# Two-bay hotel delivery robot

**Who and why**
- For hotels whose night staff can't leave reception. It takes parcels and meals to guests' rooms and rides the lift alone.

**Carrying**
- Two separately locked bays, 10 kg in each.
- Each takes a box 250 × 280 × 190 mm high.
- A half-litre spill stays in its bay.

**Getting about**
- At most 480 wide, 550 deep and 1,100 mm high; at most 60 kg empty.
- Turns on the spot in a 650 mm circle, beside people in a lift.
- At least 1 m/s in corridors.
- 1:12 ramps, short 10° ramps and 10 mm sills, fully loaded. It holds on a ramp without power.
- Eight hours at an average of 60 W.

**Guests and safety**
- The guest confirms on the robot, and the bay opens within 4 s, without reaching into a narrow corridor.
- No more than 75 N on a hand; finger gaps to ISO 13854.
- Emergency stop to ISO 13850.
- Sees feet and luggage all round, and never drives down a stair.

**Staff**
- Without power, staff can open a bay and push the robot away; guests can't.
- Fuses and battery plugs can be reached with the robot standing.

**Charging dock (existing)**
- 24 V class, 5 A.
- Two sprung contacts on the centre line, 110 (minus) and 140 mm (plus) above the floor. Each needs a flat 25 × 5 mm.

**Environment**
- Indoors, 10 to 35 °C.

**Business**
- 2,000 a year.
- Build cost at most EUR 3,500. Processes and suppliers are open.

The designer's answer:

**Turning in a lift**

The 650 mm circle settles the wheels first. With the driven pair at one end, 178 mm off the middle, the far corners sweep about 890 mm. With the pair in the middle, a body of 420 × 490 with 80 mm corners sweeps 580. So two hub motors stand amidships and four casters carry the corners. The battery lies between the wheels, 34 mm above the floor.

I estimate 50 kg empty, but calculate with 54 in case it grows, so 74 kg full. Rolling resistance at 3% is 22 N. On a 1:12 ramp a wheel needs (60 + 22) N × 0.0825 m / 2 = 3.4 N m, and on 10° (126 + 22) N gives 6.1. The hub motors give 5.5 rated and 12 peak, so 10° is for short ramps only. Standing there takes 126 N × 0.0825 m = 10.4 N m, against two spring-applied brakes of 6 N m. Direct drive saves gearboxes and belts.

Six rigid wheels would leave the middle pair hanging at the foot of a ramp: 178 × tan 10° / 2 = 16 mm. Each motor therefore rides on a swing arm with about 14 mm of travel up and 20 down. A soft spring of 0.97 N/mm, compressed by 65 mm, presses it with 63 N. With the arm's leverage of 1.52 and the wheel's own weight, each tyre carries about 140 N.

A tyre's push also turns the arm. With the pivot 45 mm above the floor and 100 along from the axle, that changes the tyre's load by 0.45 of the push. At axle height it would be 0.83. Dock face first, traction adds load, so that face leads. If one tyre takes half the full weight on its buffer, its arm is bent by 363 N × 41 mm = 15 N m, or 9 MPa in the 25 × 20 steel bar, and twisted by 363 N × 42.5 mm, or 7 MPa.

**A slot to see through**

A scanner on the roof would miss feet and bags. I part the body instead: a low base, a slot, and a cabin on four posts. The main scanner looks out at the dock face and a round one at the door face. Sonars and a depth camera fill in. Four tilted infrared sensors watch for stairs 48 mm ahead of the foremost caster contact. Stopping from 0.3 m/s at 1.5 m/s² takes 30 mm, so door face first the robot keeps to 0.3. That leaves 18 mm, or 60 ms, to react, which is to be measured. Faster, dock face first, the depth camera must see the floor.

**Two doors that share one height**

A hinged leaf as wide as the 300 mm mouth would swing that far into the corridor. Two doors that both slide up need 272 mm above the upper bay, which makes the robot 1,266 high against 1,100. So the lower door slides up behind the upper one, and the upper slides down in front of the lower. Only one bay opens at a time, which suits one guest at a time. The travel of 272 clears either mouth, but for 6 mm of the upper door's soft edge, and leaves 26 mm between the lower door's lip and the upper door, where ISO 13854 asks 25 for a finger. Should an end switch fail, steel stops screwed to the rails' ends catch the door 1 mm past its travel, with 25 left; rubber plugs in the rails' end holes would let it run on 11 and leave 15.

Each door hangs on two aluminium blades, on carriages with 12 mm rails. A motor at each edge would need a second gearmotor and synchronising. The cost aim decides for one motor, a cross shaft and two belts. A 16-tooth pulley moves 80 mm a turn, so 75 rpm gives 100 mm/s and 2.7 s. A push of 40 N needs 0.5 N m; the heavier door, with all that moves with it, weighs about 1.5 kg, or 15 N. The worm gear locks itself and so locks the bay. The driver limits the push to 50 N, as 60 and the door's weight would use up the 75 allowed. It reverses a door that stalls short of its end, and so does a safety edge on each closing edge.

Without power, staff wind a thumb wheel under the cap, 1.6 mm a turn. Two security screws keep guests out.

**What 2,000 a year buys**

The covers are injection-moulded. Formed sheet would need trimming and bonded-in bosses on every piece, while a mould gives bosses, ribs and ledges at once. It asks for 3 mm walls and draft. The base shells and doors, which take the knocks, are PC-ABS; the other covers are ABS.

The frame stays free of large tools: laser-cut 5052 plates between sawn 20 × 20 profiles. The pan above the casters is 3 mm S355, as sills load it hardest. Blades and carriage blocks are sawn from extrusions, and one guide plate serves both sides. The cover bracket, at 16,000 a year, earns a progressive die.

The tall ABS side panels grow about 0.7 mm more than the frame over 15 K, so they hang from the top with a 1.8 mm seam at the foot.

Each bay is a moulded liner, sealed to the bay frame, with a lift-out tray. The tray is 22 mm high, as 12 would keep only 0.15 l on a 1:12 ramp, and holds about 1.5 l level. A shelf parts the bays in front.

**Wiring, stop and service**

The battery is 25.6 V and, for eight hours, 480 / 0.9 / 25.6 = 21 Ah; 20 would last 7.7 h. Each stop channel brakes the wheels at once through the wheel driver, and a relay cuts wheel and door power after 1.0 s, when the brakes fall in. From 1.2 m/s the stop takes 0.8 s. A key switch on the right side releases the brakes, as guests could press a button. It feeds their coils straight from the pack, and a tenth of the charge is kept for it. For a dead pack, 24 V on the charging strips does the same; a strap-on battery for it isn't in the model yet.

The trunk cable rises inside the waist between base and cabin and parts at plugs on the deck's edges and at the round scanner. The safety edges' leads hang in loops behind the side panels.

Assembly runs upward: pan with casters and sprung wheels, electronics tray, deck, then the cabin frame built aside and set on its posts. Liners, doors and battery follow, then the covers, with the cap last. With six side screws out, the door shell pulls off two ball studs and uncovers fuses and battery plugs. The pack itself comes out from below, in the workshop. For a base board, two people lift off the cabin whole.

**Against the brief**

- Size: met; 423 mm over the side button and the key switch, 490 deep, 994 high. Turning circle: met, 580.
- Mass: met by estimate, 50 kg; to be weighed.
- Bays: met for the separate locks and for the box, with about 273 × 307 mm in the tray and 210 of height in the upper bay, where a box lifted over the tray's wall has 8 to spare. The 10 kg loads are to be tested.
- Spill: met standing level, and at 1:12 with the dock face uphill, where the tray, whose floor falls 1° toward the mouth, keeps 20.5 × 203 / 2 × 275 mm³ = 0.57 l. Missed on 10°, where it keeps 20.5 × 105 / 2 × 275 mm³ = 0.30 l. To be tested on the move.
- Speed: met, 1.2 m/s dock face first.
- 1:12 ramp: met on torque, and held without power, with 60 N × 0.0825 m = 5 N m against the brakes' 12. 10°: peak torque only, and climbing needs friction of 148 / (280 + 0.45 × 148) = 0.43. Standing nose down would need 0.56, so on 10° the robot keeps its dock face uphill and backs down; standing then needs 126 / (280 + 57) = 0.37. A smoother floor can still let it slide: the buyer is to name the ramps' surfaces, and below 0.43 the springs must press harder.
- 10 mm sills: to be tested dock face first, at 0.3 m/s. With 223 N on its two leading casters, the full robot needs about 223 × 1.04 = 230 N to mount one, just what the tyres give at friction 0.6. Door face first they give 130, too little, so the robot turns on the spot and takes sills dock face first. A sill right at the head or foot of a 10° ramp, which it backs down, stays missed. I also expect the pan to come close to yield on a sharp sill.
- Running time: met with a new pack, without margin for ageing. 538 Wh less the reserved tenth gives 8.06 h at 60 W. At 80% of its capacity that falls to 6.5 h, so a pack of 21 / 0.8 = 26.3 Ah must be fitted in.
- Opening: met, 2.7 s, with nothing swinging out. Guest's confirmation: met, by the touch screen in the cap.
- Hand force: 50 N from the drive, and some 11 N of weight under the lower door or 15 under the upper, so 65 at most; to be tested. Finger gap: not shown yet, 26 mm in normal travel; 25 if an end switch fails and a door runs on to its stops. Tolerances can use that up, so the upper door's foot must end higher by their sum.
- Emergency stop: missed. It has two channels, to be assessed to ISO 13850, but the button sits low, 152 mm above the floor. If the wheel driver itself fails, the robot runs on for the last second. In any stop a moving door can go on for about 100 mm before its power is cut.
- All-round sight and stairs: to be tested. The scanners look out some 230 mm up, so toes and flat bags at the sides and door face are left to the sonars; if these miss them, lower sensors must be added.
- Opening without power: met, but a full stroke takes 170 turns. Pushing: met for staff, who hold the release key turned; with a dead pack it's missed until the strap-on 24 V battery exists. Keeping guests from it: met, by the key and the cap's security screws.
- Fuses and plugs: met. The control board's 1 A fuse sits on the power board, as on its own board it would need the cabin off; the cabin board's lies behind the dock panel. Dock: met, with flats of about 28 × 6.3 mm.
- Temperature: the panel seam allows for it; the electronics are to be tested.
- Cost: not costed, so EUR 3,500 isn't shown; parts and tools are to be priced before release. Single-motor doors, direct drive, shared parts and tool-free plates serve it.

One more weakness comes from the soft springs. At 54 kg empty the casters keep only about 530 − 2 × 140 = 250 N, so a push of some 40 N at the cap makes the robot nod.

**Next**

None of this is in the model below yet; all of it holds up its release.

1. Move the stop button to the cap, and let it cut wheel and door power at once. Its two channels need four leads up the trunk, whose plug pair has one pin free.
2. That stop can slow the empty robot by 130 N / 54 kg = 2.4 m/s², but its casters lift from 2.0. Lengthen and widen the base, within 480 × 550 mm and the 650 mm circle, to set the casters further out, and test if that stop or a leaning guest can still topple the robot.
3. Fit larger casters or firmer drive springs, sized to back over a sill at a 10° ramp too, and test sills both ways. Work out the pan's stress on a sharp sill, and thicken it if it nears yield.
4. Find a way to keep half a litre in the tray on 10°. Walls 27 mm deep would do it, but leave the box under 2 mm of height on its way into the upper bay.

design.py (build123d, millimetres) builds the pieces and their assembly, and ends with product, the parts list, where each made piece names the folder of its shop programs. Its other words: bodies: what moves as one, the first standing still; joins: how the copies of a body hold; joints: a tree, each at 0 in the pose drawn; holds_by: the pair that keeps a setting, or hand, or load; stops: copies that meet at the end of a range; couples: gears, screws, belts and cables; rolls: how it runs on the floor; springs: their two ends; order: each copy with the way it comes from, and how far; show: about six seconds of the product at work; along: threaded on before the wire is fixed; carries: the load of its use; yearly: how many are made in a year; spec: the ratings, loads, sizes and flows of such a product; drives: what moves each axis; tools: tool points with their payload; unit: two parts of one bought reducer or screw; harnesses: wires and cables with their ends, holds and runs, cut to length. Part 1 of 5:

FILE: design.py
"""Two-bay hotel delivery robot: sprung hub-motor base, scanning slot, and a cabin with two sliding doors."""
from functools import cache
from math import copysign, cos, radians, sin, sqrt, tan

from build123d import *


# ---- Skin. The door face looks toward -y. Covers of the dock face are drawn the same way round, and turned.
HALF_W, HALF_D, CORNER = 210, 245, 80
WALL, DRAFT, SEAM = 3, 0.6, 0.5
SLOPE = tan(radians(DRAFT))
FACE, JAMB = -HALF_D, -157
SIDES = (-1, 1)
BOSS_D, PILOT_D, TAPPING_CLEAR = 7.5, 2.8, 3.9  # for 3.5 thread-forming screws
SMALL_BOSS_D, SMALL_PILOT_D = 6, 2.3  # for 2.9 thread-forming screws
BRACKET_INSET, BRACKET_DROP, BRACKET_REACH, BRACKET_T, BRACKET_W = 15, 39, 17, 3, 16  # cover bosses and their brackets
STUD_DROP, STUD_STAND, STUD_HOLE, STUD_BRACKET_W = 35, 3, 9.5, 22  # ball studs and the brackets of their grommets

# Base shells
SKIRT, SKIRT_AT_SEAM = 30, 26.8
BASE_SEAM_Y, BASE_HALF_W, BASE_EDGE_R = 58, 210.5, 5
DOOR_SHELL_TOP, DOCK_SHELL_TOP = 218, 206
LIGHT_Z0, LIGHT_Z1, LIGHT_X, LIGHT_END_Y, LIGHT_END_SLANT, DOCK_LIGHT_LIFT = 158, 181, 96, -178, 25, 12
LIGHT_NOSE_SLANT, LIGHT_NOSE_R = 34, 12
LENS_T, LENS_LEDGE = 2.5, 2.5
STOP_Z, STOP_CUP_D, STOP_CUP_DEPTH, STOP_CUP_DRAFT, STOP_CUP_BLEND = 152.5, 57, 24, 12, 4
STOP_HOLE_D = 22.3  # IEC 60947-5-1 mounting hole
SONAR_D, SONAR_RIM_D, SONAR_PITCH, BASE_SONAR_Z = 15, 17, 28, 199
NOTCH_Z, NOTCH_HALF_W, NOTCH_FLARE, NOTCH_DEPTHS = 171, 45, 27, (7, 19)
CONTACT_ZS, CONTACT_WINDOW, CARRIER_BOSS_X, CARRIER_Y = (110, 140), (41, 15), 29, -234
SKIRT_NOTCH_XS, SKIRT_NOTCH, SKIRT_LINE_Z, CONTACT_RIM = (47, 140, 190), (8, 9), 52, 1.2
SIDE_SCREW_Y, SIDE_SCREW_Z = 24, 206
SKIRT_SCREWS = [(y, 53) for y in (SIDE_SCREW_Y, 8)]
SINK_D, SUNK_HEAD = 9.2, 2.24  # for ISO 10642 M4, whose head is 2.24 d across
SCREW_SINK = (SINK_D - 4 * SUNK_HEAD) / 2
SHELL_BOSS_X, DOCK_STUD_X = 38, 70  # under the pan and under the deck

# Sill, with the waist that closes the middle of the slot
SILL_Z, SILL_FRONT_TOP, SILL_TOP, SILL_EDGE_R = 247, 268, 285, 2
WAIST_FRONT, WAIST_R = -135, 30
ROUND_LIDAR_Y, ROUND_LIDAR_D = -140, 76
BAND_Z, SIDE_SONAR_Y, CORNER_SONAR_ANGLE, BUTTON_Y, BUTTON_D, KEY_D = 265, -32, 14, 91, 19, 12

# Doors
DOOR_SETBACK, DOOR_GAP = 16, 1.5
DOOR_TRAVEL = 272  # clears either bay, and leaves 26 between the lower door's lip and the upper door, a finger gap to ISO 13854
WIPER_T, WIPER_SQUEEZE, LIP_GAP = 6, 1.5, 2.7
# Each door carries a safety edge on its leading edge. Shut, the lower one stands 1.2 off the threshold and the upper one 1 off the cap.
RIBBON_T, RIBBON_INSETS = 1.5, (1.2, 7.2)
UPPER_EDGE_INSETS, UPPER_EDGE_RISE, UPPER_EDGE_FOOT = (4.5, 9), 6, 10
TAIL_T, TAIL_W, TAIL_Y, TAIL_SOCKET = 0.5, 6, -169, (8, 5)  # an edge's flat tail, and the length and height of its socket
LOWER_DOOR_Z0, DOOR_COVE = 274, 9
LOWER_DOOR_Z1, LOWER_RIB_H, HEAD_LIP = 664, 3, 5.5
UPPER_DOOR_Z0, UPPER_DOOR_Z1 = 575, 962
SHOULDER_Z, RAMP_Y0, RAMP_Y1 = 942, -212, -190
SLIT_X0, SLIT_X1, SLIT_Z = 196, 203, 315
SIDE_BOSS_Y, DOCK_BOSS_X = 110, 135
TONGUE, TONGUE_PLAY, DOCK_TONGUE_T = 6, 0.3, 2
PANEL_GAP = 1.8  # seam under the tall panels: 1 for tolerance and 0.8 for 18 K of heat
STIFFENER, STIFFENER_Y, STIFFENER_Z = (5, 25, 644), -139, 292
DOCK_KEEPER_XS, SIDE_KEEPER_YS, KEEPER_T, KEEPER_DEPTH = (60, 90), (-138, 70, 130), 1.9, 17  # ribs of the sill behind the tongues

# Dock panel and cap
RECESS_HALF_W, RECESS_Z0, RECESS_Z1, RECESS_DEPTH, RECESS_R, CAMERA_TILT = 114, 310, 955, 30, 28, 25
CAMERA_HOLE_XS, CAMERA_HOLE_D = (-29, 0, 26), 12
CAP_TOP, CAP_EDGE_R, HUMP_TOP = 985, 4, 994
HUMP_FOOT, HUMP_CROWN = (296, 432, 45), (252, 176, 16)  # width, length, corner radius
SCREEN_Y, SCREEN_GLASS, SCREEN_SINK = -38, (240, 160), 2.8
DIMPLE_Y, DIMPLE_Z, DIMPLE_R = 110, 990.5, 300  # the shallow dish behind the screen
SCREEN_BODY = (229.5, 149.1)  # outline of a 10.1 inch 16:10 module
SCREEN_H, STRAP_HALF, GASKET_T = 16, 92, 1.5
STRAP_Z = HUMP_TOP - SCREEN_H
# The cap hooks under the top plate on the left. On the right two ball studs draw it down, and two security screws lock it.
CAP_RESTS, CAP_STUDS = ([(s * 158, -185), (s * 175, 138)] for s in SIDES)
CAP_TAB_X, CAP_TAB_HALF, CAP_HOOK_Y, CAP_HOOK_W, CAP_HOOK_GRIP, CAP_HOOK_T = 200, 82, 90, 11, 6, 2
CAP_SCREW_Y, CAP_BLOCK_X, CAP_TILT = 62, 206.7, 5

# ---- Chassis
PAN_Z, PLATE_T = 80, 3
PAN_TOP = PAN_Z + PLATE_T
PAN_SIZE, PAN_FLANGE_X, PAN_FLANGE_Z, PAN_FLANGE_L = (392, 460, 66), 204.9, 42, 260
DECK_Z, DECK_FLANGE_L = 195, 280
DECK_TOP = DECK_Z + PLATE_T
WHEEL_D, WHEEL_W, TRACK = 165, 45, 330
AXLE_Z, AXLE_D, AXLE_FLATS = WHEEL_D / 2, 17, 14
CASTER_D, CASTER_TRAIL, CASTER_HOLES, CASTER_PLATE_T = 65, 20, 38, 4
CASTERS = [(sx * 135, sy * 178) for sy in SIDES for sx in SIDES]
# The pivot lies low, so that a tyre's push changes its load by no more than 0.45 of that push.
ARM_X, ARM_W, ARM_H, ARM_Y0, ARM_Y1 = 122.5, 25, 20, -85, 112
ARM_BUMP, ARM_DROOP = 8.5, 11  # degrees; the foot of a 10 degree ramp takes 8.5 of the droop
PIVOT_Y, PIVOT_Z, PIVOT_D, BUSH_D = 100, 45, 10, 12
ARM_TOP = PIVOT_Z + ARM_H / 2
CLEVIS_Y, CLEVIS_W, CLEVIS_SCREW_Y, CLEVIS_DOWEL_Y, DOWEL_D, DOWEL_L = 88, 50, 8, 19, 4, 8
BUSH_FLANGE_T, PIVOT_PLAY = 1, 0.8  # end play of the bushed arm between the bent legs, and of the legs between the pin's clips
CLEVIS_GAP = ARM_W + 2 * BUSH_FLANGE_T + PIVOT_PLAY
CLEVIS_EYE, CLEVIS_EYE_R = (PIVOT_Y - CLEVIS_Y, PAN_Z - PIVOT_Z), 9
DOWEL_SEAT, DOWEL_SLIP = DOWEL_D - 0.02, DOWEL_D + 0.03  # reamed: tight in the clevis, sliding in the pan
# The round dowel beside the pivot places each clevis. A diamond pin in the other seat sets the wheel's toe, and is free along the line of the two.
DIAMOND_D, DIAMOND_LAND, DIAMOND_FLANK = 3.95, 1.2, 30  # its head: size over the lands, their width, and the flanks' angle
DIAMOND_SINK, DOWEL_LEAD = 0.2, 0.4  # its round shank ends below the clevis's face; the chamfer of both pins
CLAMP_L, CLAMP_GAP, CLAMP_SCREW_Y = 48, 1, 16
CLAMP_H = AXLE_Z - ARM_TOP - CLAMP_GAP / 2
# The spring is soft and has 65 of preload: 63 N with the arm level, 41 N at the foot of a 10 degree ramp, and 35 N on the rebound stop.
SPRING_X, SPRING_Y, SPRING_D, SPRING_WIRE, SPRING_COILS, SPRING_FREE, SEAT_T = 118.5, -52, 40, 2.8, 12.5, 195, 3
BUMP_Y, BUMP_H, REBOUND_Y, REBOUND_H = 41.3, 15, -127, 20  # buffers under and over the pan
REBOUND_T, REBOUND_W, REBOUND_SCREW_Y, REBOUND_LEG_Y, REBOUND_LAP = 4, 32, -79, -97, 12
SEAT_Z = ARM_TOP + REBOUND_T
SPRING_FITTED = DECK_Z - SEAT_Z - 2 * SEAT_T
WELL_X, WELL_YS = 94, (-114, 33)  # round the arm
WELL_CLEAR = 5  # round the tyre
PILLARS = [(s * x, y) for x, y in ((168, -108), (160, 105)) for s in SIDES]  # close to the posts that carry the cabin
POSTS = [(s * 148, y) for y in (-108, 46) for s in SIDES]
HATCH_X, HATCH_YS = 82, (-112, 136)  # in the deck, over every plug of the boards and the wheel driver
DECK_COVER, DECK_COVER_Y, DECK_COVER_T = (200, 100), 96, 2  # closes the hatch behind the waist
DECK_COVER_SCREWS = [(s * 92, y) for y in (84, 132) for s in SIDES]
PILLAR_D = 20
BATTERY, BATTERY_Z = (132, 292, 90), 34
BATTERY_SOCKETS, BATTERY_SOCKET_Z = {"power": 30, "data": 2}, 106  # in the end behind the door shell
GUARD_X, GUARD_Y, GUARD_Z, GUARD_L, GUARD_T, GUARD_FLANGE = 86, -34, 88, 212, 2, 18  # walls between wheels and boards
GUARD_SCREWS, GUARD_NOTCH = [(GUARD_X + 11.5, s * 70) for s in SIDES], (96, 38)  # the notch clears the spring seat
TRAY_T, PAD_T, PAD_FREE, BATTERY_TRAY_L, TRAY_LEG_W, CRADLE_W = 2, 3, 4.5, 290, 120, 40
TRAY_Z = BATTERY_Z + BATTERY[2] + PAD_T
TRAY_TOP = TRAY_Z + TRAY_T
BATTERY_TRAY_SCREWS = [(sx * 84, y) for y in (-125, -45, 45, 125) for sx in SIDES]
TRAY_SCREWS = [(sx * 45, sy * 166) for sy in SIDES for sx in SIDES]
DRIVER_Y, DRIVER_SIZE = 99, (150, 94, 31)
DRIVER_SCREWS = [(sx * 70, sy * 28) for sy in SIDES for sx in SIDES]
LIDAR_Y, LIDAR_Z, LIDAR_W = 188, 159, 60
LIDAR_SCREWS = [(sx * 20, sy * 14) for sy in SIDES for sx in SIDES]
CRADLE_SCREWS = [(sx * 48, sy * 11) for sy in SIDES for sx in SIDES]
ROUND_LIDAR_SCREWS = [(sx * 20, sy * 20) for sy in SIDES for sx in SIDES]
FAN_Y, FILTER_T, FAN_SCREWS = -203, 3, [(sx * 16, sy * 16) for sy in SIDES for sx in SIDES]  # 40 mm fan
FAN_SLOTS = [(4.5, 36), (13.5, 22)]  # place and length; too narrow for a finger
ACCESS_D = 12  # holes for a driver to pass
# A drop sensor looks down and outward past each caster's swivel circle, at the floor 48 ahead of the caster's foremost contact.
DROP_AT, DROP_TURN, DROP_TILT, DROP_WINDOW_D = (76, 213), 45, 30, 18  # where its beam leaves the pan, and its angles
DROP_T, DROP_W, DROP_FOOT, DROP_FLAP, DROP_LENS_AT, DROP_LENS_D, DROP_SCREW_X = 2, 36, 16, 24, 14, 11, 12
DROP_FOOT_SCREWS = [(s * 9, -9.5) for s in SIDES]
SHELL_BLOCK, SHELL_BLOCK_X, SHELL_BLOCK_SCREW = (25, 30, 16), 207, (-19, 9)

# ---- Cabin frame
FLOOR_Z, ROOF_Z = 258, 969
FLOOR_TOP, ROOF_TOP = FLOOR_Z + PLATE_T, ROOF_Z + PLATE_T
UPRIGHT, UPRIGHT_X, UPRIGHT_YS = 20, 174, (-142, 168)  # 20 x 20 slot 6 profile
UPRIGHT_THREAD = 16
UPRIGHTS = [(s * UPRIGHT_X, y) for y in UPRIGHT_YS for s in SIDES]
GUIDE_X, GUIDE_T = UPRIGHT_X - UPRIGHT / 2, 4
GUIDE_SCREWS = [(y, z) for y in UPRIGHT_YS for z in (285, 615, 945)]
BEARER_Y, BEARER_ZS, BEARER_L, BEARER_T, BEARER_FOOT, BEARER_LIP = 90, (510, 715), 132, 2, 19, 21
BEARER_SCREWS = [(s * 53, 12) for s in SIDES]
HOOK_Z, HOOK_PLAY, HOOK_LIFT, HOOK_WASHER_T = 17, 0.3, 15, 1.25  # washers on the side panels' bosses drop behind the bearers' lips
HOOK_X = HALF_W - BRACKET_INSET
HOOKS = [(BEARER_Y + y, z + HOOK_Z) for z in BEARER_ZS for y, _ in BEARER_SCREWS]
BACK_Y, BACK_Z0, BACK_Z1 = UPRIGHT_YS[1] + UPRIGHT / 2, 300, 905
BACK_FACE = BACK_Y + PLATE_T
BACK_SCREWS = [(s * UPRIGHT_X, z) for s in SIDES for z in (315, 590, 890)]
SILL_SCREWS = [(s * 100, y) for y in (-146, 120) for s in SIDES]
THRESHOLD_SCREWS = [(-140, -185), (0, -200), (140, -185)]
FRAME_T, BAY_W, BAY_DEPTH, BAY_R, BAY_DRAFT = 2, 300, 322, 15, 1
FRAME_Z0, DRIP_Y, BAY_LIP = 273.2, -152.5, 5  # the lip keeps the spill tray in
SLOT_OVERRUN = 18  # the bay frame clears the lower blades and their lead with the carriages on their stops
SHELF_Z = UPPER_DOOR_Z1 - DOOR_TRAVEL  # level with the open upper door's edge and with the upper bay's lip
SHELF_H, SHELF_HALF_W, SHELF_PLAY, SHELF_WELL_D = 36, 173, 1.5, 11
SHELF_SCREWS = [(x, SHELF_Z - SHELF_H / 2) for x in (-150, -50, 50, 150)]
BAYS = {"lower": (280, 260), "upper": (SHELF_Z - BAY_LIP, 225)}  # floor and height
BAY_LOAD_KG = 10  # in each bay
FRAME_SCREW_INSET, LINER_BOSS_X, LINER_BOSS_INSET, BEAD_DEPTH = 40, 115, 50, 0.8
LAMP_AT, LAMP_D, BEAM_AT, BEAM_D = (-30, 120), 20, (0, 22), 12  # across, and from the mouth
GATE_PIP_D = 4.2
SPILL_TRAY, SPILL_T, SPILL_R, SPILL_DRAFT = (282, 316, 22), 1.5, 20, 8  # keeps half a litre on a 1:12 ramp
COMPUTER_Z, COMPUTER_SIZE = 700, (150, 110, 34)
COMPUTER_SCREWS = [(sx * 82, sz * 22) for sz in SIDES for sx in SIDES]
RADIO, RADIO_AT, RADIO_SCREW_X = (70, 50, 18), (0, 868), 40
SPEAKER, SPEAKER_AT, SPEAKER_SCREW_X = (44, 28, 16), (-78, 201), 26

# ---- Door drives
RAIL_LENGTH, RAIL_PITCH, CARRIAGE_H, CARRIAGE_HOLES = 370, 25, 13, 20  # MGN12H
RAIL_HOLE_ZS = [RAIL_PITCH * k for k in range(-7, 8)]
RAIL_SCREW_ZS = (-100, -25, 50, 150)  # from the middle, the way the door opens
CARRIAGE_END, RAIL_STOP_T, RAIL_STOP_GAP = 22.7, 4, 1  # half a carriage's length, and the stops that catch it just past its travel
BELT_PITCH, PULLEY_TEETH, BELT_LENGTH, BELT_W, BELT_T = 5, 16, 1350, 9, 1.7  # HTD 5M
PULLEY_R = 12.15
SHAFT_Z, SHAFT_D, SHAFT_HALF = 935, 8, 186
IDLER_Z = SHAFT_Z - (BELT_LENGTH - BELT_PITCH * PULLEY_TEETH) / 2
BELT_X, BELT_OFFSET, PULLEY_SCREW_X, HUB_SCREW_X, SHAFT_FLAT = 171.8, 35, 181.5, 123, 0.5
GEARBOX_W, GEARBOX_SCREWS = 32, [(sy * 17, z) for z in (-13, 22) for sy in SIDES]
GEARBOX_X, THUMB_Y, THUMB_D, THUMB_W = GUIDE_X - GUIDE_T - GEARBOX_W / 2, -30, 28, 10
BLADE_T, BLOCK_H, BLOCK_FLOOR, BLOCK_SCREW_Z, BELT_SCREW_X, BELT_CLAMP_T = 2.5, 50, 5, 19, 4.5, 5
BELT_SQUEEZE, CLAMP_TEETH, TOOTH_GAP, TOOTH_DEPTH = 0.25, 6, 3, 2.2
DOORS = {
    "lower": dict(way=1, rail_y=-114, z=350, blade_x=186, blade_h=120, screw_x=181, flange_y=-177, motor_side=-1),
    "upper": dict(way=-1, rail_y=-30, z=690, blade_x=197.5, blade_h=180, screw_x=203.3, flange_y=-165, motor_side=1),
}
# The lead of a door's safety edge hangs in a loop on the motor's side, from a clip on the guide plate to a clip on the blade
LOOP_D, LOOP_POST, LOOP_POST_L, LOOP_GROMMET, LOOP_GROMMET_HOLE = 2.5, (-52, 575), 28, (-55, 620), 10
CLIP_D, CLIP_W, CLIP_T, CLIP_REACH, BLADE_CLIP_Y, BLADE_CLIP_DROP = 7.5, 8, 1, 7, -110, 22

# ---- Boards
BOARD_T, BOARD_HOLE, STANDOFF_H, BOARD_MARGIN = 1.6, 3.2, 10, 5
POWER_BOARD, POWER_BOARD_Y = (156, 112), -86
CONTROL_BOARD, CONTROL_BOARD_Y = (130, 70), 12
CABIN_BOARD, CABIN_BOARD_Z = (150, 90), 425
# A light board is an arc that hangs under a corner of the deck and follows the diffuser.
LIGHT_ARC_AT, LIGHT_ARC_TURN, LIGHT_ARC_RADII, LIGHT_ARC_HALF, LIGHT_STANDOFFS = (117, -151), 24, (54, 78.5), 47, {"door": 25, "dock": 14}
LIGHT_BOARD_HOLES = [(s * 31, 53) for s in SIDES]

# Nets on the pins of each kind of lead, from pin 1 on
LINK_PINS = ["+12V", "GND", "RELAY_1", "RELAY_2", "CHARGE_COIL", "PRECHARGE", "HOLD", "KEY", "MID_V", "DRIVE_V", "CHARGE_V", "PACK_V", "STOP_V",
             "RELEASE_V"]
RELEASE_PINS, BRAKE_PINS, DRIVER_PINS = ["RELEASE_FEED", "RELEASE"], ["BRAKE", "GND"], ["STOP_1", "STOP_2", "GND", "LIFT_A", "LIFT_B"]
TRUNK_PINS = ["VDOOR", "+12V", "+12V", "BUTTON_A", "RELEASE_FEED", "GND", "GND", "GND", "BUTTON_B", "RELEASE"]
STOP_PINS, CAN_PINS, COMPUTER_PINS = ["AUX_12V", "STOP_1", "AUX_12V", "STOP_2"], ["CAN_H", "CAN_L", "GND"], ["+12V", "CAN_H", "GND", "CAN_L"]


def sonar_pins(number):
    return ["+5V", "TRIGGER", f"ECHO_{number}", "GND"]


def motor_pins(door):
    return [f"{door}_MOTOR_A", f"{door}_MOTOR_B", "+5V", f"{door}_COUNT_A", f"{door}_COUNT_B", "GND"]


def door_pins(door):
    return [*motor_pins(door), "AUX_12V", f"{door}_LOW", "GND", "AUX_12V", f"{door}_HIGH", "GND", f"{door}_EDGE", "GND"]


def bay_pins(door):
    return ["AUX_12V", f"{door}_LAMP", "+5V", f"{door}_BEAM", "GND"]


def corner_pins(face, number):
    return ["AUX_12V", f"{face}_LIGHTS", "+5V", f"DROP_{number}", "GND"]


# Sockets from J1 on: series, place and turn in the board's own x and y, and nets
SOCKETS = {
    "Power board": {
        "battery": ("XT60 male", (-66, 8, 90), ["GND", "PACK"]),
        "drive": ("XT60 female", (58, 8, 90), ["GND", "VDRIVE"]),
        "charge": ("VH", (-66, -12, 0), ["CHARGE", "GND"]),
        "stop": ("XH", (52, -44, 0), STOP_PINS),
        "link": ("PHD", (24, -44, 0), LINK_PINS),
        "trunk": ("Micro-Fit", (5.5, 10, 0), TRUNK_PINS),
        "lidar": ("XH", (-17, -49, 0), ["AUX_12V", "GND"]),
        "driver": ("XH", (0, -49, 0), DRIVER_PINS),
        "left brake": ("PH", (73, -26, 90), BRAKE_PINS),
        "right brake": ("PH", (-73, -26, 90), BRAKE_PINS),
    },
    "Control board": {
        "link": ("PHD", (24, 22, 0), LINK_PINS),
        "left door": ("PH", (58, -8, 90), corner_pins("DOOR", 1)),
        "right door": ("PH", (-58, -8, 90), [*corner_pins("DOOR", 2), "AUX_12V", "FAN"]),
        "left dock": ("PH", (43, -28, 0), corner_pins("DOCK", 3)),
        "right dock": ("PH", (-43, -28, 0), corner_pins("DOCK", 4)),
        "sonar": ("PH", (42, 28, 0), sonar_pins(6)),
        "driver": ("XH", (-18, -28, 0), CAN_PINS),
        "battery": ("XH", (-18, 28, 0), CAN_PINS),
        "trunk": ("PH", (-40, 28, 0), CAN_PINS),
    },
    "Cabin board": {
        "trunk": ("Micro-Fit edge", (30, -34.5, 180), TRUNK_PINS),
        "can": ("PH edge", (8, -38.5, 0), CAN_PINS),
        "middle sonar": ("PH edge", (-25, -38.5, 0), sonar_pins(3)),
        "left band": ("PHD edge", (67, -22, 90), [*sonar_pins(1), *sonar_pins(2), "BUTTON_A", "BUTTON_B"]),
        "right band": ("PHD edge", (-67, -22, -90), [*sonar_pins(5), *sonar_pins(4), *RELEASE_PINS]),
        "lower door": ("PHD edge", (67, 22, 90), door_pins("LOWER")),
        "upper door": ("PHD edge", (-67, 22, -90), door_pins("UPPER")),
        "lower bay": ("PH edge", (6, 38.5, 180), bay_pins("LOWER")),
        "upper bay": ("PH edge", (-54, 38.5, 180), bay_pins("UPPER")),
        "computer": ("Micro-Fit edge", (-28, 34.5, 0), COMPUTER_PINS),
    },
    "Light board": {"lead": ("PH edge", (0, 61.5, 0), ["AUX_12V", "RETURN"])},
}

# ---- Cable ties: place on the plate, and the way that the cable runs there
HAND = {-1: "left", 1: "right"}
TRUNK_X, GROMMET_X, GROMMET_Z, BAY_LEAD_X = -30, 140, 595, -6


def paired(**ties):
    return {f"{HAND[s]} {name}": (s * u, v, 90) for name, (u, v) in ties.items() for s in SIDES}


def lane(name, *points):
    return {f"{name} {k}": (u, v, 90) for k, (u, v) in enumerate(points, 1)}


# The left guard is the right one turned about, so its ties stand alike to both ends; they are counted from the door end.
GUARD_TIES = {f"{row} {k}": (u, z, 0) for row, z in (("top", 178), ("middle", 157), ("low", 136)) for k, u in enumerate((-94, -30, 30, 94), 1)}
DECK_TIES = {**paired(door=(75, -165), dock=(90, 160)), **lane("stop", (-48, -122), (-45, -172)), **lane("charge", (52, 158)),
             **lane("gauge", (47, -122)), **lane("battery", (56, -148)), "trunk": (-120, -86, 0), "lidar": (120, 12, 0)}
FLOOR_TIES = {**paired(button=(135, 145), sonar=(125, 10)), **lane("floor", (TRUNK_X, 80), (TRUNK_X, 135))}
BACK_TIES = {**paired(band=(140, 335), fork=(GROMMET_X, 520), riser=(155, 640), mast=(155, 760), top=(150, 875)),
             **lane("trunk", (TRUNK_X, 320), (-100, 425), (-100, 480), (-50, 565)),
             **lane("middle", (25, 325)), **lane("computer", (28, 555)), **lane("lower bay", (BAY_LEAD_X, 530)),
             **lane("upper bay", (60, 530), (100, 635), (100, 750), (100, 865)),
             **lane("screen", (-62, 860)), **lane("camera", (68, 890))}
GUIDE_TIES = {"entry": (125, GROMMET_Z, 0)}
for door, d in DOORS.items():
    GUIDE_TIES |= {f"{door} fork": (d["rail_y"] + 105, GROMMET_Z, 0), **lane(f"{door} drop", (d["rail_y"] + 62, 535), (d["rail_y"] + 62, 425))}
ROOF_TIES = paired(motor=(144, 140))


# ======== Shared features
BOTTOM = (Align.CENTER, Align.CENTER, Align.MIN)
TOP = (Align.CENTER, Align.CENTER, Align.MAX)
CLEAR = {3: 3.4, 4: 4.5, 5: 5.5, 6: 6.6, 8: 9}  # ISO 273 medium
WASHER_T = 1.2  # ISO 7093 M5
CLINCH_HOLE = {3: 4.2, 4: 5.4, 5: 6.4}
TAP_DRILL = {3: 2.5, 4: 3.3, 5: 4.2, 6: 5, 8: 6.8}
PITCH = {3: 0.5, 4: 0.7, 5: 0.8, 6: 1, 8: 1.25}
SCREW_HEADS = {  # head diameter, height and key
    "ISO4762": {3: (5.5, 3, 2.5), 6: (10, 6, 5)},
    "ISO7380": {3: (5.7, 1.65, 2), 4: (7.6, 2.2, 2.5), 5: (9.5, 2.75, 3), 6: (10.5, 3.3, 4), 8: (14, 4.4, 5)},
    "TAPPING": {2.9: (5.5, 2.4, 2), 3.5: (6.6, 2.9, 2.5)},
}


def level(z):
    return Plane.XY.offset(z)


def inward(y):
    """The plane at y that looks toward +y; its x runs toward -x, and its y up."""
    return Plane((0, y, 0), x_dir=(-1, 0, 0), z_dir=(0, 1, 0))


def downward(z):
    """The plane at z that looks down; its x runs toward -x."""
    return Plane((0, 0, z), x_dir=(-1, 0, 0), z_dir=(0, 0, -1))


def outline(points, radius=0):
    turn = sum(a[0] * b[1] - a[1] * b[0] for a, b in zip(points, points[1:] + points[:1]))
    with BuildSketch() as sketch:
        Polygon(*(points if turn > 0 else points[::-1]), align=None)
        if radius:
            fillet(sketch.vertices(), radius)
    return sketch.sketch


def rounded_at_last(points, radius):
    with BuildSketch() as sketch:
        add(outline(points))
        fillet(sketch.vertices().sort_by_distance(points[-1])[0], radius)
    return sketch.sketch


def patch(u0, u1, v0, v1, radius=0):
    return outline([(u0, v0), (u1, v0), (u1, v1), (u0, v1)], radius)


def centred(width, height, radius=0, at=(0, 0)):
    return patch(at[0] - width / 2, at[0] + width / 2, at[1] - height / 2, at[1] + height / 2, radius)


def both_sides(points):
    """A symmetric outline from its right half."""
    return points + [(-u, v) for u, v in points[::-1] if u]


def prism(sketch, plane, length, draft=0):
    """The sketch drawn out along the plane's normal, narrowing by the draft."""
    with BuildPart() as part:
        extrude(sketch, amount=length, taper=draft)
    return plane.location * part.part


def across(points):
    """A side outline (y, z) drawn through the whole width."""
    return prism(outline(points), Plane.YZ.offset(-2 * HALF_W), 4 * HALF_W)


def turned(points):
    """A profile (r, z) revolved about z."""
    with BuildPart() as part:
        revolve(Plane.XZ * outline(points), Axis.Z)
    return part.part


def ring(bore, d, z0, z1):
    return turned([(bore / 2, z0), (d / 2, z0), (d / 2, z1), (bore / 2, z1)])


def bent(corners, t, plane, width):
    """A strip of thickness t along a middle line through the corners, bent to an inside radius of t."""
    points = [Vector(*c) for c in corners]
    ways = [(b - a).normalized() for a, b in zip(points, points[1:])]
    sides, radii = {1: [], -1: []}, []
    for point, before, after in zip(points, ways[:1] + ways, ways + ways[-1:]):
        mitre = Vector(0, 0, 1).cross(before + after) * (t / 2 / (1 + before.dot(after)))
        for side in SIDES:
            corner = point + mitre * side
            sides[side].append((corner.X, corner.Y))
            if before != after:
                radii.append((corner, t if before.cross(after).Z * side > 0 else 2 * t))
    with BuildPart() as part:
        with BuildSketch(plane) as section:
            add(outline(sides[-1] + sides[1][::-1]))
            for corner, radius in radii:
                fillet(section.vertices().sort_by_distance(corner)[0], radius)
        extrude(amount=width / 2, both=True)
    return part.part


def cut(shape):
    add(shape, mode=Mode.SUBTRACT)


def keep(shape):
    add(shape, mode=Mode.INTERSECT)


def holes(plane, points, d, depth):
    """Holes that go down from the plane."""
    with Locations(*[plane.location * Pos(*p) for p in points]):
        Cylinder(d / 2, depth, align=TOP, mode=Mode.SUBTRACT)


def pilots(plane, points, depth, d=PILOT_D):
    """Drafted holes for thread-forming screws."""
    with Locations(*[plane.location * Pos(*p) for p in points]):
        Cone(d / 2 + (4 - depth) * SLOPE, d / 2 + 4 * SLOPE, depth, align=TOP, mode=Mode.SUBTRACT)


def bosses(plane, points, length, within, d=BOSS_D):
    """Drafted bosses that end on the plane and grow down into the wall of a moulding."""
    with BuildPart() as part:
        with Locations(*[plane.location * Pos(*p) for p in points]):
            Cone(d / 2 + length * SLOPE, d / 2, length, align=TOP)
        keep(within)
    return part.part


def tie_slots(plane, ties, depth):
    """Two slots with a bridge between them for each cable tie (u, v, the cable's angle from u)."""
    with BuildPart() as part:
        with BuildSketch(plane):
            with Locations(*[Pos(u, v) * Rot(0, 0, angle) for u, v, angle in ties]):
                with GridLocations(1, 9, 1, 2):
                    SlotOverall(8, 4)
        extrude(amount=-depth)
    return part.part


def front_plan(inset, open_y, half_w=HALF_W, widest_y=JAMB):
    """The plan of a cover that wraps one face and its two corners, with draft on its sides."""
    half = lambda y: half_w - inset + (y - widest_y) * SLOPE
    with BuildSketch() as sketch:
        add(outline(both_sides([(half(FACE + inset), FACE + inset), (half(open_y), open_y)])))
        fillet(sketch.vertices().group_by(Axis.Y)[0], CORNER - inset)
    return sketch.sketch


# ======== Base shells and light bars
SHELL_BOSS_Z = PAN_Z - BRACKET_T - BRACKET_DROP
DOOR_STUD_Z, DOCK_STUD_Z = (z - BRACKET_T - STUD_DROP for z in (PAN_Z, DECK_Z))
SIDE_SCREWS = [(BASE_HALF_W + (y - BASE_SEAM_Y) * SLOPE, y, z) for y, z in [*SKIRT_SCREWS, (SIDE_SCREW_Y, SIDE_SCREW_Z)]]
COVER_BOSS_Z = ROOF_TOP - BRACKET_DROP
COVER_BOSS_Y = FACE + BRACKET_INSET


def shell_top(top, y):
    return top + (y - FACE) * SLOPE


@cache
def base_skin(inset):
    return prism(front_plan(inset, 0, BASE_HALF_W, BASE_SEAM_Y), level(0), SILL_Z)


@cache
def light_bed(grow, depth):
    """The room of the right-hand light bar, slanted at both ends, down to a depth under the skin."""
    slant = radians(LIGHT_NOSE_SLANT)
    nose = lambda z: LIGHT_X - (LIGHT_Z1 - z) * tan(slant) - grow / cos(slant)
    end = lambda z: LIGHT_END_Y + grow - (LIGHT_Z1 - z) * tan(radians(LIGHT_END_SLANT))
    low, high, outer = LIGHT_Z0 - grow, LIGHT_Z1 + grow, HALF_W + 20
    bar = rounded_at_last([(-nose(low), low), (-outer, low), (-outer, high), (-nose(high), high)], LIGHT_NOSE_R + grow)
    with BuildPart() as bed:
        add(prism(bar, inward(FACE - 1), JAMB - FACE, 1))
        keep(across([(FACE - 5, low - 5), (end(low - 5), low - 5), (end(high + 5), high + 5), (FACE - 5, high + 5)]))
        cut(base_skin(depth))
    return bed.part


def base_body(inset, top, open_y, lift):
    """Half of the base as a solid, a distance inside its smooth skin, with the beds of the flush light bars."""
    bed = Pos(0, 0, lift) * light_bed(inset, inset + LENS_T)
    with BuildPart() as body:
        add(prism(front_plan(inset, open_y, BASE_HALF_W, BASE_SEAM_Y), level(0), SILL_Z))
        y0 = FACE - 1
        keep(across([(y0, SKIRT), (open_y, SKIRT_AT_SEAM), (open_y, shell_top(top, open_y) - inset), (y0, shell_top(top, y0) - inset)]))
        rim = body.faces().sort_by(Axis.Z)[-1].edges().filter_by(lambda e: e.center().Y < open_y - 1)
        fillet(rim, BASE_EDGE_R - inset)
        cut([bed, bed.mirror(Plane.YZ)])
    return body.part


@cache
def door_shell_body(inset):
    with BuildPart() as body:
        add(base_body(inset, DOOR_SHELL_TOP, BASE_SEAM_Y - SEAM / 2, 0))
        mouth, depth = STOP_CUP_D / 2 + inset, STOP_CUP_DEPTH + inset
        with Locations(inward(FACE).location * Pos(0, STOP_Z)):
            Cone(mouth, mouth - depth * tan(radians(STOP_CUP_DRAFT)), depth, align=BOTTOM, mode=Mode.SUBTRACT)
        fillet(body.faces().sort_by(Axis.Y)[0].inner_wires()[0].edges(), STOP_CUP_BLEND - inset)
    return body.part


@cache
def dock_shell_body(inset):
    with BuildPart() as body:
        add(base_body(inset, DOCK_SHELL_TOP, -BASE_SEAM_Y - SEAM / 2, DOCK_LIGHT_LIFT))
        low, high, knee = NOTCH_Z - inset, DOCK_SHELL_TOP + 12, (NOTCH_Z + DOCK_SHELL_TOP) / 2
        half = lambda z: NOTCH_HALF_W + inset + (z - NOTCH_Z) * tan(radians(NOTCH_FLARE))
        near, far = (FACE + depth + inset for depth in NOTCH_DEPTHS)
        notch = prism(outline(both_sides([(half(low), low), (half(high), high)])), inward(FACE), 26, 15)
        cut(notch - across([(near, low - 5), (near, knee - inset / 3), (far, DOCK_SHELL_TOP + 1 - inset / 3), (far, high), (0, high), (0, low - 5)]))
        if not inset:  # the skirt's notches and the line above them, which runs out round the corners
            skin = prism(front_plan(0, 0, BASE_HALF_W + 0.4, BASE_SEAM_Y), level(0), PAN_Z)
            marks = [(centred(SKIRT_NOTCH[0], 2 * SKIRT_NOTCH[1], 1.5, (s * x, SKIRT)), 1.8) for x in SKIRT_NOTCH_XS for s in SIDES]
            for mark, depth in [*marks, (centred(4 * HALF_W, 2, 0, (0, SKIRT_LINE_Z)), 0.6)]:
                cut(prism(mark, inward(FACE), 0.8 * CORNER, DRAFT) - Pos(0, depth) * skin)
    return body.part


def light_windows(lift):
    """Each bed is open from end to end, but for the ledge that its diffuser is bonded to."""
    window = Pos(0, 0, lift) * light_bed(-LENS_LEDGE, LENS_T + WALL + 0.5)
    return [window, window.mirror(Plane.YZ)]


def contact_window(z, grow):
    with BuildSketch() as window:
        with Locations((0, z)):
            SlotOverall(*(size + 2 * grow for size in CONTACT_WINDOW))
    return window.sketch


def contact_rims():
    return [prism(contact_window(z, CONTACT_RIM), inward(FACE), 1.5 * CONTACT_RIM, 45) for z in CONTACT_ZS]


def shell_bosses(body, x, z, depth):
    spots = [(s * x, z) for s in SIDES]
    add(bosses(inward(COVER_BOSS_Y), spots, BRACKET_INSET, body(WALL / 2)))
    pilots(inward(COVER_BOSS_Y), spots, depth)


def make_door_shell(drilled=True):
    with BuildPart() as shell:
        add(door_shell_body(0))
        cut(door_shell_body(WALL))
        cut(light_windows(0))
        shell_bosses(door_shell_body, SHELL_BOSS_X, DOOR_STUD_Z, BRACKET_INSET - WALL)
        holes(Plane.XZ.offset(HALF_D), [(0, STOP_Z)], STOP_HOLE_D, 2 * STOP_CUP_DEPTH)
        with Locations(*[Plane((s * SONAR_PITCH / 2, FACE, BASE_SONAR_Z), z_dir=(0, -1, 0)) for s in SIDES]):
            CounterSinkHole(SONAR_D / 2, SONAR_RIM_D / 2, 2 * WALL, 90)
        # The top is open under the waist and round the scanner.
        mouth, edge = level(DOOR_SHELL_TOP - 2 * WALL), WAIST_FRONT + 5
        cut(prism(outline(both_sides([(178, edge), (182, BASE_SEAM_Y + 20)]), 10), mouth, 20))
        cut(prism(outline([(-59, edge + 20), (-57, ROUND_LIDAR_Y - 27), (0, ROUND_LIDAR_Y - 27), (40, ROUND_LIDAR_Y - 6), (41, edge + 20)], 8),
                  mouth, 20))
        holes(mouth.offset(20), [(0, ROUND_LIDAR_Y)], ROUND_LIDAR_D + 2, 20)
        for s in SIDES if drilled else ():
            with Locations(*[Plane((s * x, y, z), z_dir=(s, 0, 0)) for x, y, z in SIDE_SCREWS]):
                CounterSinkHole(CLEAR[4] / 2, SINK_D / 2, 2 * WALL, 90)
    return shell.part


def make_dock_shell():
    with BuildPart() as shell:
        add(dock_shell_body(0))
        cut(dock_shell_body(WALL))
        cut(light_windows(DOCK_LIGHT_LIFT))
        shell_bosses(dock_shell_body, SHELL_BOSS_X, SHELL_BOSS_Z, BRACKET_INSET - WALL)
        shell_bosses(dock_shell_body, DOCK_STUD_X, DOCK_STUD_Z, BRACKET_INSET - 2 * WALL + 0.5)
        for z in CONTACT_ZS:
            cut(prism(contact_window(z, 0), inward(FACE), WALL))
        cut(contact_rims())
        spots = [(s * CARRIER_BOSS_X, sum(CONTACT_ZS) / 2) for s in SIDES]
        add(bosses(inward(CARRIER_Y), spots, CARRIER_Y - FACE, dock_shell_body(WALL / 2)))
        pilots(inward(CARRIER_Y), spots, CARRIER_Y - FACE - WALL + 0.8)
        # The shell slides on past the scanner.
        cut(prism(outline(both_sides([(LIDAR_W / 2 + 1, -LIDAR_Y - LIDAR_W / 2 - 1), (LIDAR_W / 2 + 4, -BASE_SEAM_Y + 20)]), 5),
                  level(DOCK_SHELL_TOP - 2 * WALL), 20))
    return shell.part


@cache
def make_right_diffuser():
    with BuildPart() as lens:
        add(light_bed(-0.2, LENS_T))
        keep(base_skin(0))
    return lens.part


def make_left_diffuser():
    with BuildPart() as lens:
        mirror(make_right_diffuser(), Plane.YZ)
    return lens.part


# ======== Sill and threshold
def band_plane(angle, point):
    """A plane on the sensor band that looks outward, at an angle from +y toward +x, through a point of the full outline."""
    out = Vector(sin(radians(angle)), cos(radians(angle)), 0)
    return Plane(Vector(*point, BAND_Z) - out * (SILL_TOP - BAND_Z) * SLOPE, x_dir=(-out.Y, out.X, 0), z_dir=out - Vector(0, 0, SLOPE))


CORNER_SONAR = (HALF_W - CORNER + (CORNER - 1) * sin(radians(CORNER_SONAR_ANGLE)), HALF_D - CORNER + (CORNER - 1) * cos(radians(CORNER_SONAR_ANGLE)))
SONAR_PLANES = {
    "left side": band_plane(-90, (-HALF_W, SIDE_SONAR_Y)),
    "left corner": band_plane(-CORNER_SONAR_ANGLE, (-CORNER_SONAR[0], CORNER_SONAR[1])),
    "middle": band_plane(0, (0, HALF_D)),
    "right corner": band_plane(CORNER_SONAR_ANGLE, CORNER_SONAR),
    "right side": band_plane(90, (HALF_W, SIDE_SONAR_Y)),
}
BUTTON_PLANES = [band_plane(s * 90, (s * HALF_W, BUTTON_Y)) for s in SIDES]  # power on the left; brake release on the right


@cache
def sill_body(inset):
    down, rear = downward(SILL_TOP), BASE_SEAM_Y + 4
    with BuildSketch() as waist:
        add(patch(inset - HALF_W, HALF_W - inset, WAIST_FRONT + inset, rear - inset))
        fillet(waist.vertices().group_by(Axis.Y)[0], WAIST_R - inset)
    with BuildPart() as band:
        add(prism(centred(2 * (HALF_W - inset), 2 * (HALF_D - inset), CORNER - inset), down, SILL_TOP - SILL_Z - inset, DRAFT))
        if not inset:
            fillet(band.edges().group_by(Axis.Z)[0], SILL_EDGE_R)
    with BuildPart() as body:
        add(prism(waist.sketch, down, SILL_TOP - shell_top(DOCK_SHELL_TOP, -BASE_SEAM_Y) - SEAM, DRAFT))
        with Locations((0, ROUND_LIDAR_Y, DECK_TOP)):
            Cone(ROUND_LIDAR_D / 2 + 4 + inset, ROUND_LIDAR_D / 2 + 2 + inset, SILL_TOP - DECK_TOP, align=BOTTOM, mode=Mode.SUBTRACT)
        add(band.part)
        seat = shell_top(DOOR_SHELL_TOP, BASE_SEAM_Y) + 0.3
        cut(across([(FACE, DECK_Z), (BASE_SEAM_Y + SEAM + 0.3, DECK_Z), (BASE_SEAM_Y + SEAM, seat), (FACE, seat)]))
    return body.part


def tongue_keeper(tongue_back):
    """A rib inside the skin at y = 0, notched for a panel's tongue."""
    foot, half = SILL_Z + WALL - 1, KEEPER_T / 2
    with BuildPart() as rib:
        for edge, top in ((-WALL / 2, SILL_TOP - TONGUE - PANEL_GAP), (-tongue_back, SILL_TOP - 1)):
            add(prism(patch(-half, half, -KEEPER_DEPTH, edge), level(foot), top - foot, DRAFT))
    return rib.part


def make_sill(drilled=True):
    with BuildPart() as sill:
        add(sill_body(0))
        cut(sill_body(WALL))
        cut(across([(FACE - 5, SILL_FRONT_TOP), (JAMB - 0.3, SILL_FRONT_TOP), (JAMB, SILL_TOP + 1), (FACE - 5, SILL_TOP + 1)]))
        add(bosses(level(FLOOR_Z), SILL_SCREWS, FLOOR_Z - SILL_Z, sill_body(WALL / 2)))
        pilots(level(FLOOR_Z), SILL_SCREWS, FLOOR_Z - SILL_Z - WALL)
        for s in SIDES:
            for x in DOCK_KEEPER_XS:
                add(Pos(s * x, HALF_D) * tongue_keeper(WALL + TONGUE_PLAY + DOCK_TONGUE_T))
            for y in SIDE_KEEPER_YS:
                add(Pos(s * HALF_W, y) * Rot(0, 0, -s * 90) * tongue_keeper(HALF_W - SLIT_X1))
        grille = [(SPEAKER_AT[0] + 6 * i, SPEAKER_AT[1] + 6 * k) for i in range(-2, 3) for k in range(-1, 2)]
        holes(level(SILL_Z + WALL), grille, 3, WALL)
        if drilled:
            with Locations(*[plane.location * Pos(s * SONAR_PITCH / 2, 0) for plane in SONAR_PLANES.values() for s in SIDES]):
                r, bevel = SONAR_D / 2, (SONAR_RIM_D - SONAR_D) / 2
                cut(turned([(0, WALL), (r + bevel + WALL, WALL), (r, -bevel), (r, -3 * WALL), (0, -3 * WALL)]))
            for plane, d in zip(BUTTON_PLANES, (BUTTON_D, KEY_D)):
                holes(plane.offset(WALL), [(0, 0)], d + 0.5, 3 * WALL)
    return sill.part


def make_threshold():
    z0 = SILL_FRONT_TOP + SEAM
    with BuildPart() as threshold:
        add(prism(front_plan(0.3, JAMB - SEAM), level(z0), LOWER_DOOR_Z0 - z0, 3))
        # A drip edge runs on under the bay frame
        add(prism(patch(-SLIT_X0, SLIT_X0, JAMB - 5, DRIP_Y, 2), level(z0), LOWER_DOOR_Z0 - z0, 3))
        split(bisect_by=LIP.offset(-LIP_GAP), keep=Keep.BOTTOM)  # it falls outward like the door's lip
        with Locations(*[(x, y, FLOOR_TOP) for x, y in THRESHOLD_SCREWS]):
            Cone(BOSS_D / 2, BOSS_D / 2 + 0.15, z0 - FLOOR_TOP, align=BOTTOM)
            Cylinder(PILOT_D / 2, z0 - FLOOR_TOP + 0.5, align=BOTTOM, mode=Mode.SUBTRACT)
    return threshold.part


# ======== Doors and cabin panels
def blade_screw_zs(door):
    return [k * (DOORS[door]["blade_h"] / 2 - 10) for k in (-1, 0, 1)]

def door_bosses(door, within, depth, web_t):
    d = DOORS[door]
    spots = [(s * d["screw_x"], d["z"] + z) for s in SIDES for z in blade_screw_zs(door)]
    add(bosses(inward(d["flange_y"]), spots, 40, within, SMALL_BOSS_D - 0.2))
    for x, z in spots:  # a web ties each to the side wall
        web = centred(2 * SMALL_BOSS_D, web_t, 0, (x + copysign(SMALL_BOSS_D, x), z))
        add(prism(web, Plane.XZ.offset(0.5 - d["flange_y"]), 40, -DRAFT) & within)
    pilots(inward(d["flange_y"]), spots, depth, SMALL_PILOT_D)


def upright_ribs(y, xs, z0, z1, height=6):
    for x in xs:
        add(prism(patch(x - 0.9, x + 0.9, z0, z1), inward(y - 1), height + 1, 1))


def shouldered(z0, open_y):
    """The side outline of a tall cover whose top corners step down under the cap."""
    rise = (open_y - FACE) * SLOPE
    return across([(FACE - 1, z0), (open_y, z0 + rise), (open_y, SHOULDER_Z - 0.4), (RAMP_Y1, SHOULDER_Z), (RAMP_Y0, UPPER_DOOR_Z1 - 0.4),
                   (FACE - 1, UPPER_DOOR_Z1)])


@cache
def wrap_body(inset):
    return prism(front_plan(inset, JAMB + 10), level(DECK_Z), HUMP_TOP - DECK_Z)


def make_upper_door():
    with BuildPart() as door:
        add(wrap_body(0))
        cut(wrap_body(WALL))
        keep(shouldered(UPPER_DOOR_Z0, JAMB - DOOR_GAP))
        upright_ribs(FACE + WALL, (-110, -37, 37, 110), UPPER_DOOR_Z0 + 25, UPPER_DOOR_Z1 - 15)
        door_bosses("upper", wrap_body(WALL / 2), 21, 3)
    return door.part


LIP = Plane((0, FACE, LOWER_DOOR_Z0), x_dir=(1, 0, 0), z_dir=(0, -SLOPE, 1))  # its underside, with draft


@cache
def lower_door_body(inset):
    """The set-back leaf, coved out at its foot to a lip as wide as the sill."""
    open_y, lip = JAMB - DOOR_GAP, LIP.offset(WALL - inset)
    with BuildPart() as body:
        add(prism(front_plan(1, open_y), level(DECK_Z), SILL_TOP - DECK_Z))
        split(bisect_by=lip, keep=Keep.BOTTOM)
        add(prism(front_plan(DOOR_SETBACK + inset, open_y), level(DECK_Z), LOWER_DOOR_Z1 + 40 - DECK_Z))
        on_leaf = lambda e: (abs(lip.to_local_coords(e.center()).Z) < 0.01 and e.center().Y < open_y - 1
                             and wrap_body(DOOR_SETBACK / 2).is_inside(e.center()))
        fillet(body.edges().filter_by(on_leaf), DOOR_COVE + inset)
    return body.part


def make_lower_door():
    with BuildPart() as door:
        add(lower_door_body(0))
        cut(lower_door_body(WALL))
        cut(across([(FACE, LOWER_DOOR_Z1), (JAMB, LOWER_DOOR_Z1 - 1), (JAMB, CAP_TOP), (FACE, CAP_TOP)]))
        upright_ribs(FACE + DOOR_SETBACK + WALL, (-110, -37, 37, 110), LOWER_DOOR_Z0 + 20, LOWER_DOOR_Z1 - 12, LOWER_RIB_H)
        # A lip along the head keeps things from falling between the doors.
        head = prism(patch(-SHELF_HALF_W, SHELF_HALF_W, LOWER_DOOR_Z1 - 4, LOWER_DOOR_Z1 - 2), inward(FACE), 50, -DRAFT)
        add((head & wrap_body(DOOR_SETBACK - HEAD_LIP)) - wrap_body(DOOR_SETBACK + WALL / 2))
        door_bosses("lower", wrap_body(DOOR_SETBACK + WALL / 2), 19, 1.6)
    return door.part


def make_door_wiper():
    with BuildPart() as wiper:
        Box(2 * (HALF_W - CORNER) - 10, WIPER_T, DOOR_SETBACK - WALL + WIPER_SQUEEZE, align=BOTTOM)
    return wiper.part


@cache
def side_panel_body(inset):
    """A shallow tray whose front wall is the outer cheek of the door slit."""
    with BuildPart() as body:
        add(prism(patch(JAMB + inset, -JAMB - inset, SILL_TOP + PANEL_GAP + inset, SHOULDER_Z - inset), Plane.YZ.offset(SLIT_X1),
                  HALF_W - SLIT_X1 - inset, 1))
        if not inset:
            fillet(body.edges().group_by(Axis.X)[-1], 1)
    return body.part


@cache
def make_right_side_panel():
    root = HALF_W - WALL + 1
    inner = Plane((root, 0, 0), x_dir=(0, -1, 0), z_dir=(-1, 0, 0))  # its x runs toward the door face
    tips, spots = inner.offset(root - HOOK_X), [(s * SIDE_BOSS_Y, COVER_BOSS_Z) for s in SIDES] + [(-y, z) for y, z in HOOKS]
    with BuildPart() as panel:
        add(side_panel_body(0))
        cut(side_panel_body(WALL))
        add(prism(patch(JAMB + 15, -JAMB - 15, SILL_TOP - TONGUE, SILL_TOP + PANEL_GAP + 2), Plane.YZ.offset(SLIT_X1),
                  HALF_W - WALL - TONGUE_PLAY - SLIT_X1, 1))
        # Where the upper blade passes, the ribs run with it; cross ribs lie behind its track only
        for u in (55, 90):
            add(prism(patch(u - 0.9, u + 0.9, SILL_TOP + 15, SHOULDER_Z - 15), inner, 4.5, 1))
        for z in (370, 450, 630, 835):
            add(prism(patch(JAMB + 8, 5, z - 0.9, z + 0.9), inner, 4.5, 1))
        for z in BEARER_ZS:  # these bear on the lips of the bearers
            add(prism(centred(BEARER_L - 10, 1.8, 0, (-BEARER_Y, z + HOOK_Z)), inner, root - HOOK_X - BEARER_T - 2 * HOOK_PLAY, 1))
        with Locations(*[tips.location * Pos(*spot) for spot in spots]):
            Cone(BOSS_D / 2 + 0.15, BOSS_D / 2, BRACKET_INSET - 1, align=TOP)
        pilots(tips, spots, BRACKET_INSET - WALL)
    return panel.part


def make_left_side_panel():
    with BuildPart() as panel:
        mirror(make_right_side_panel(), Plane.YZ)
    return panel.part


def make_panel_stiffener():
    """Backs a side panel's front edge, which the upper blade parts from the frame; bonded with elastic polyurethane."""
    with BuildPart() as bar:
        Box(*STIFFENER, align=BOTTOM)
    return bar.part


# The overhang at the top of the recess, which the depth camera looks down through.
CAMERA_PLANE = Plane((0, FACE + RECESS_DEPTH / 2, RECESS_Z1 - RECESS_DEPTH / 2 * tan(radians(CAMERA_TILT))),
                     x_dir=(1, 0, 0), z_dir=(0, -sin(radians(CAMERA_TILT)), -cos(radians(CAMERA_TILT))))


@cache
def dock_panel_body(inset):
    with BuildPart() as recess:
        for depth in (-1, RECESS_DEPTH + 6):
            half = RECESS_HALF_W - depth / 3 + 1.05 * inset
            top = RECESS_Z1 - depth * tan(radians(CAMERA_TILT)) + inset / cos(radians(CAMERA_TILT))
            with BuildSketch(inward(FACE + depth)):
                add(patch(-half, half, SILL_Z - 100, top, RECESS_R - depth / 3 + inset))
        loft(ruled=True)
        floor = lambda z: (FACE + inset + RECESS_DEPTH * (z - RECESS_Z0) / (SHOULDER_Z - RECESS_Z0), z)
        cut(across([floor(0), floor(HUMP_TOP), (0, HUMP_TOP), (0, 0)]))
    return wrap_body(inset) - recess.part


def make_dock_panel(drilled=True):
    foot = SILL_TOP + PANEL_GAP
    with BuildPart() as panel:
        add(dock_panel_body(0))
        cut(dock_panel_body(WALL))
        keep(shouldered(foot, JAMB - SEAM))
        for x in (-75, 75):  # tongues that drop behind the sill's wall
            add(prism(patch(x - 25, x + 25, foot + 0.2, foot + 3), inward(FACE + WALL - 1), 1.6, 1))
            add(prism(patch(x - 25, x + 25, SILL_TOP - TONGUE, foot + 3), inward(FACE + WALL + TONGUE_PLAY), DOCK_TONGUE_T, 1))
        spots = [(s * DOCK_BOSS_X, COVER_BOSS_Z) for s in SIDES]
        add(bosses(inward(COVER_BOSS_Y), spots, BRACKET_INSET, wrap_body(WALL / 2)))
        pilots(inward(COVER_BOSS_Y), spots, BRACKET_INSET - WALL - 0.5)
        if drilled:
            holes(CAMERA_PLANE.offset(1), [(x, 0) for x in CAMERA_HOLE_XS], CAMERA_HOLE_D, WALL + 2)
    return panel.part


def cap_rim(inset):
    low = SHOULDER_Z + DOOR_GAP
    with BuildPart() as rim:
        add(prism(centred(2 * (HALF_W - inset), 2 * (HALF_D - inset), CORNER - inset), level(low), CAP_TOP - inset - low, DRAFT))
        fillet(rim.edges().group_by(Axis.Z)[-1], CAP_EDGE_R - inset)
    return rim.part


@cache
def cap_body(inset):
    with BuildPart() as hump:
        for share, rise in ((-0.06, -0.05), (0.3, 0.3), (0.65, 0.76), (1, 1)):
            width, length, radius = (a + (b - a) * share for a, b in zip(HUMP_FOOT, HUMP_CROWN))
            with BuildSketch(level(CAP_TOP - inset + (HUMP_TOP - CAP_TOP) * rise)):
                add(centred(width - 0.4 * inset, length - 0.1 * inset, radius, (0, SCREEN_Y * share)))
        loft()
    with BuildPart() as body:
        add(cap_rim(inset))
        add(hump.part)
        with Locations((0, DIMPLE_Y, DIMPLE_Z + DIMPLE_R)):
            Sphere(DIMPLE_R + inset, rotation=(90, 0, 0), mode=Mode.SUBTRACT)
        bed = centred(SCREEN_GLASS[0] + 1 + 2 * inset, SCREEN_GLASS[1] + 1 + 2 * inset, 6.5 + inset, (0, SCREEN_Y))
        cut(prism(bed, downward(HUMP_TOP), SCREEN_SINK + inset, 2))
    return body.part


CAP_HOOK_Z, CAP_HOOK_SCREWS = ROOF_Z - HOOK_PLAY, [(-CAP_TAB_X, s * CAP_HOOK_Y) for s in SIDES]
CAP_SCREW_Z = ROOF_Z - SHELL_BLOCK[2] / 2
CAP_SCREWS = [(HALF_W - (CAP_SCREW_Z - SHOULDER_Z - DOOR_GAP) * SLOPE, s * CAP_SCREW_Y, CAP_SCREW_Z) for s in SIDES]


def make_top_cap(drilled=True):
    brow, low = UPPER_DOOR_Z1 + DOOR_GAP, SHOULDER_Z + DOOR_GAP
    with BuildPart() as cap:
        add(cap_body(0))
        cut(cap_body(WALL))
        for s in SIDES:
            cut(across([(s * (FACE - 5), low), (s * (RAMP_Y1 + 0.5), low), (s * (RAMP_Y0 + 0.5), brow), (s * (FACE - 5), brow)]))
        cut(prism(centred(SCREEN_BODY[0] + 1, SCREEN_BODY[1] + 1, 3, (0, SCREEN_Y)), level(CAP_TOP), HUMP_TOP - CAP_TOP))
        strap = [(0, SCREEN_Y + s * STRAP_HALF) for s in SIDES]
        for spots, tip, depth in ((CAP_STUDS, ROOF_TOP + STUD_STAND, 7.6), (CAP_RESTS, ROOF_TOP, 10), (CAP_HOOK_SCREWS, CAP_HOOK_Z, 13),
                                  (strap, STRAP_Z, 12)):
            from_below = [(-x, y) for x, y in spots]
            add(bosses(downward(tip), from_below, HUMP_TOP - tip, cap_body(WALL / 2)))
            pilots(downward(tip), from_below, depth)
        if drilled:
            with Locations(*[Plane(spot, z_dir=(1, 0, 0)) for spot in CAP_SCREWS]):
                CounterSinkHole(CLEAR[4] / 2, SINK_D / 2, 2 * WALL, 90)
    return cap.part


def make_cap_hook():
    inner, half = CAP_HOOK_GRIP - CAP_TAB_X, CAP_HOOK_Y + 7
    with BuildPart() as hook:
        extrude(patch(inner - CAP_HOOK_W, inner, -half, half, 2), amount=CAP_HOOK_T)
        holes(level(CAP_HOOK_T), CAP_HOOK_SCREWS, TAPPING_CLEAR, CAP_HOOK_T)
    return hook.part


# ======== Chassis
# Middle lines of the bent pieces: corners, thickness, and the plane that they lie in.
def channel(half, web_z, tip_z):
    return [(-half, tip_z), (-half, web_z), (half, web_z), (half, tip_z)]


def hat(half, web_z, brim, brim_z):
    return [(-brim, brim_z), *channel(half, web_z, brim_z), (brim, brim_z)]


CONTACT_T, CONTACT_W, CONTACT_L = 0.8, 6.3, 31
CAMERA_BODY = (80, 18, 28)
CAMERA_BACK = CAMERA_PLANE.offset(-WALL - 0.5 - CAMERA_BODY[2])
CAMERA_BRACKET_T, CAMERA_BRACKET_W, CAMERA_SCREW_X, CAMERA_FOOT_Y = 1.5, 60, 22.5, -190
CAMERA_SEAT = CAMERA_BACK.offset(-CAMERA_BRACKET_T / 2).origin
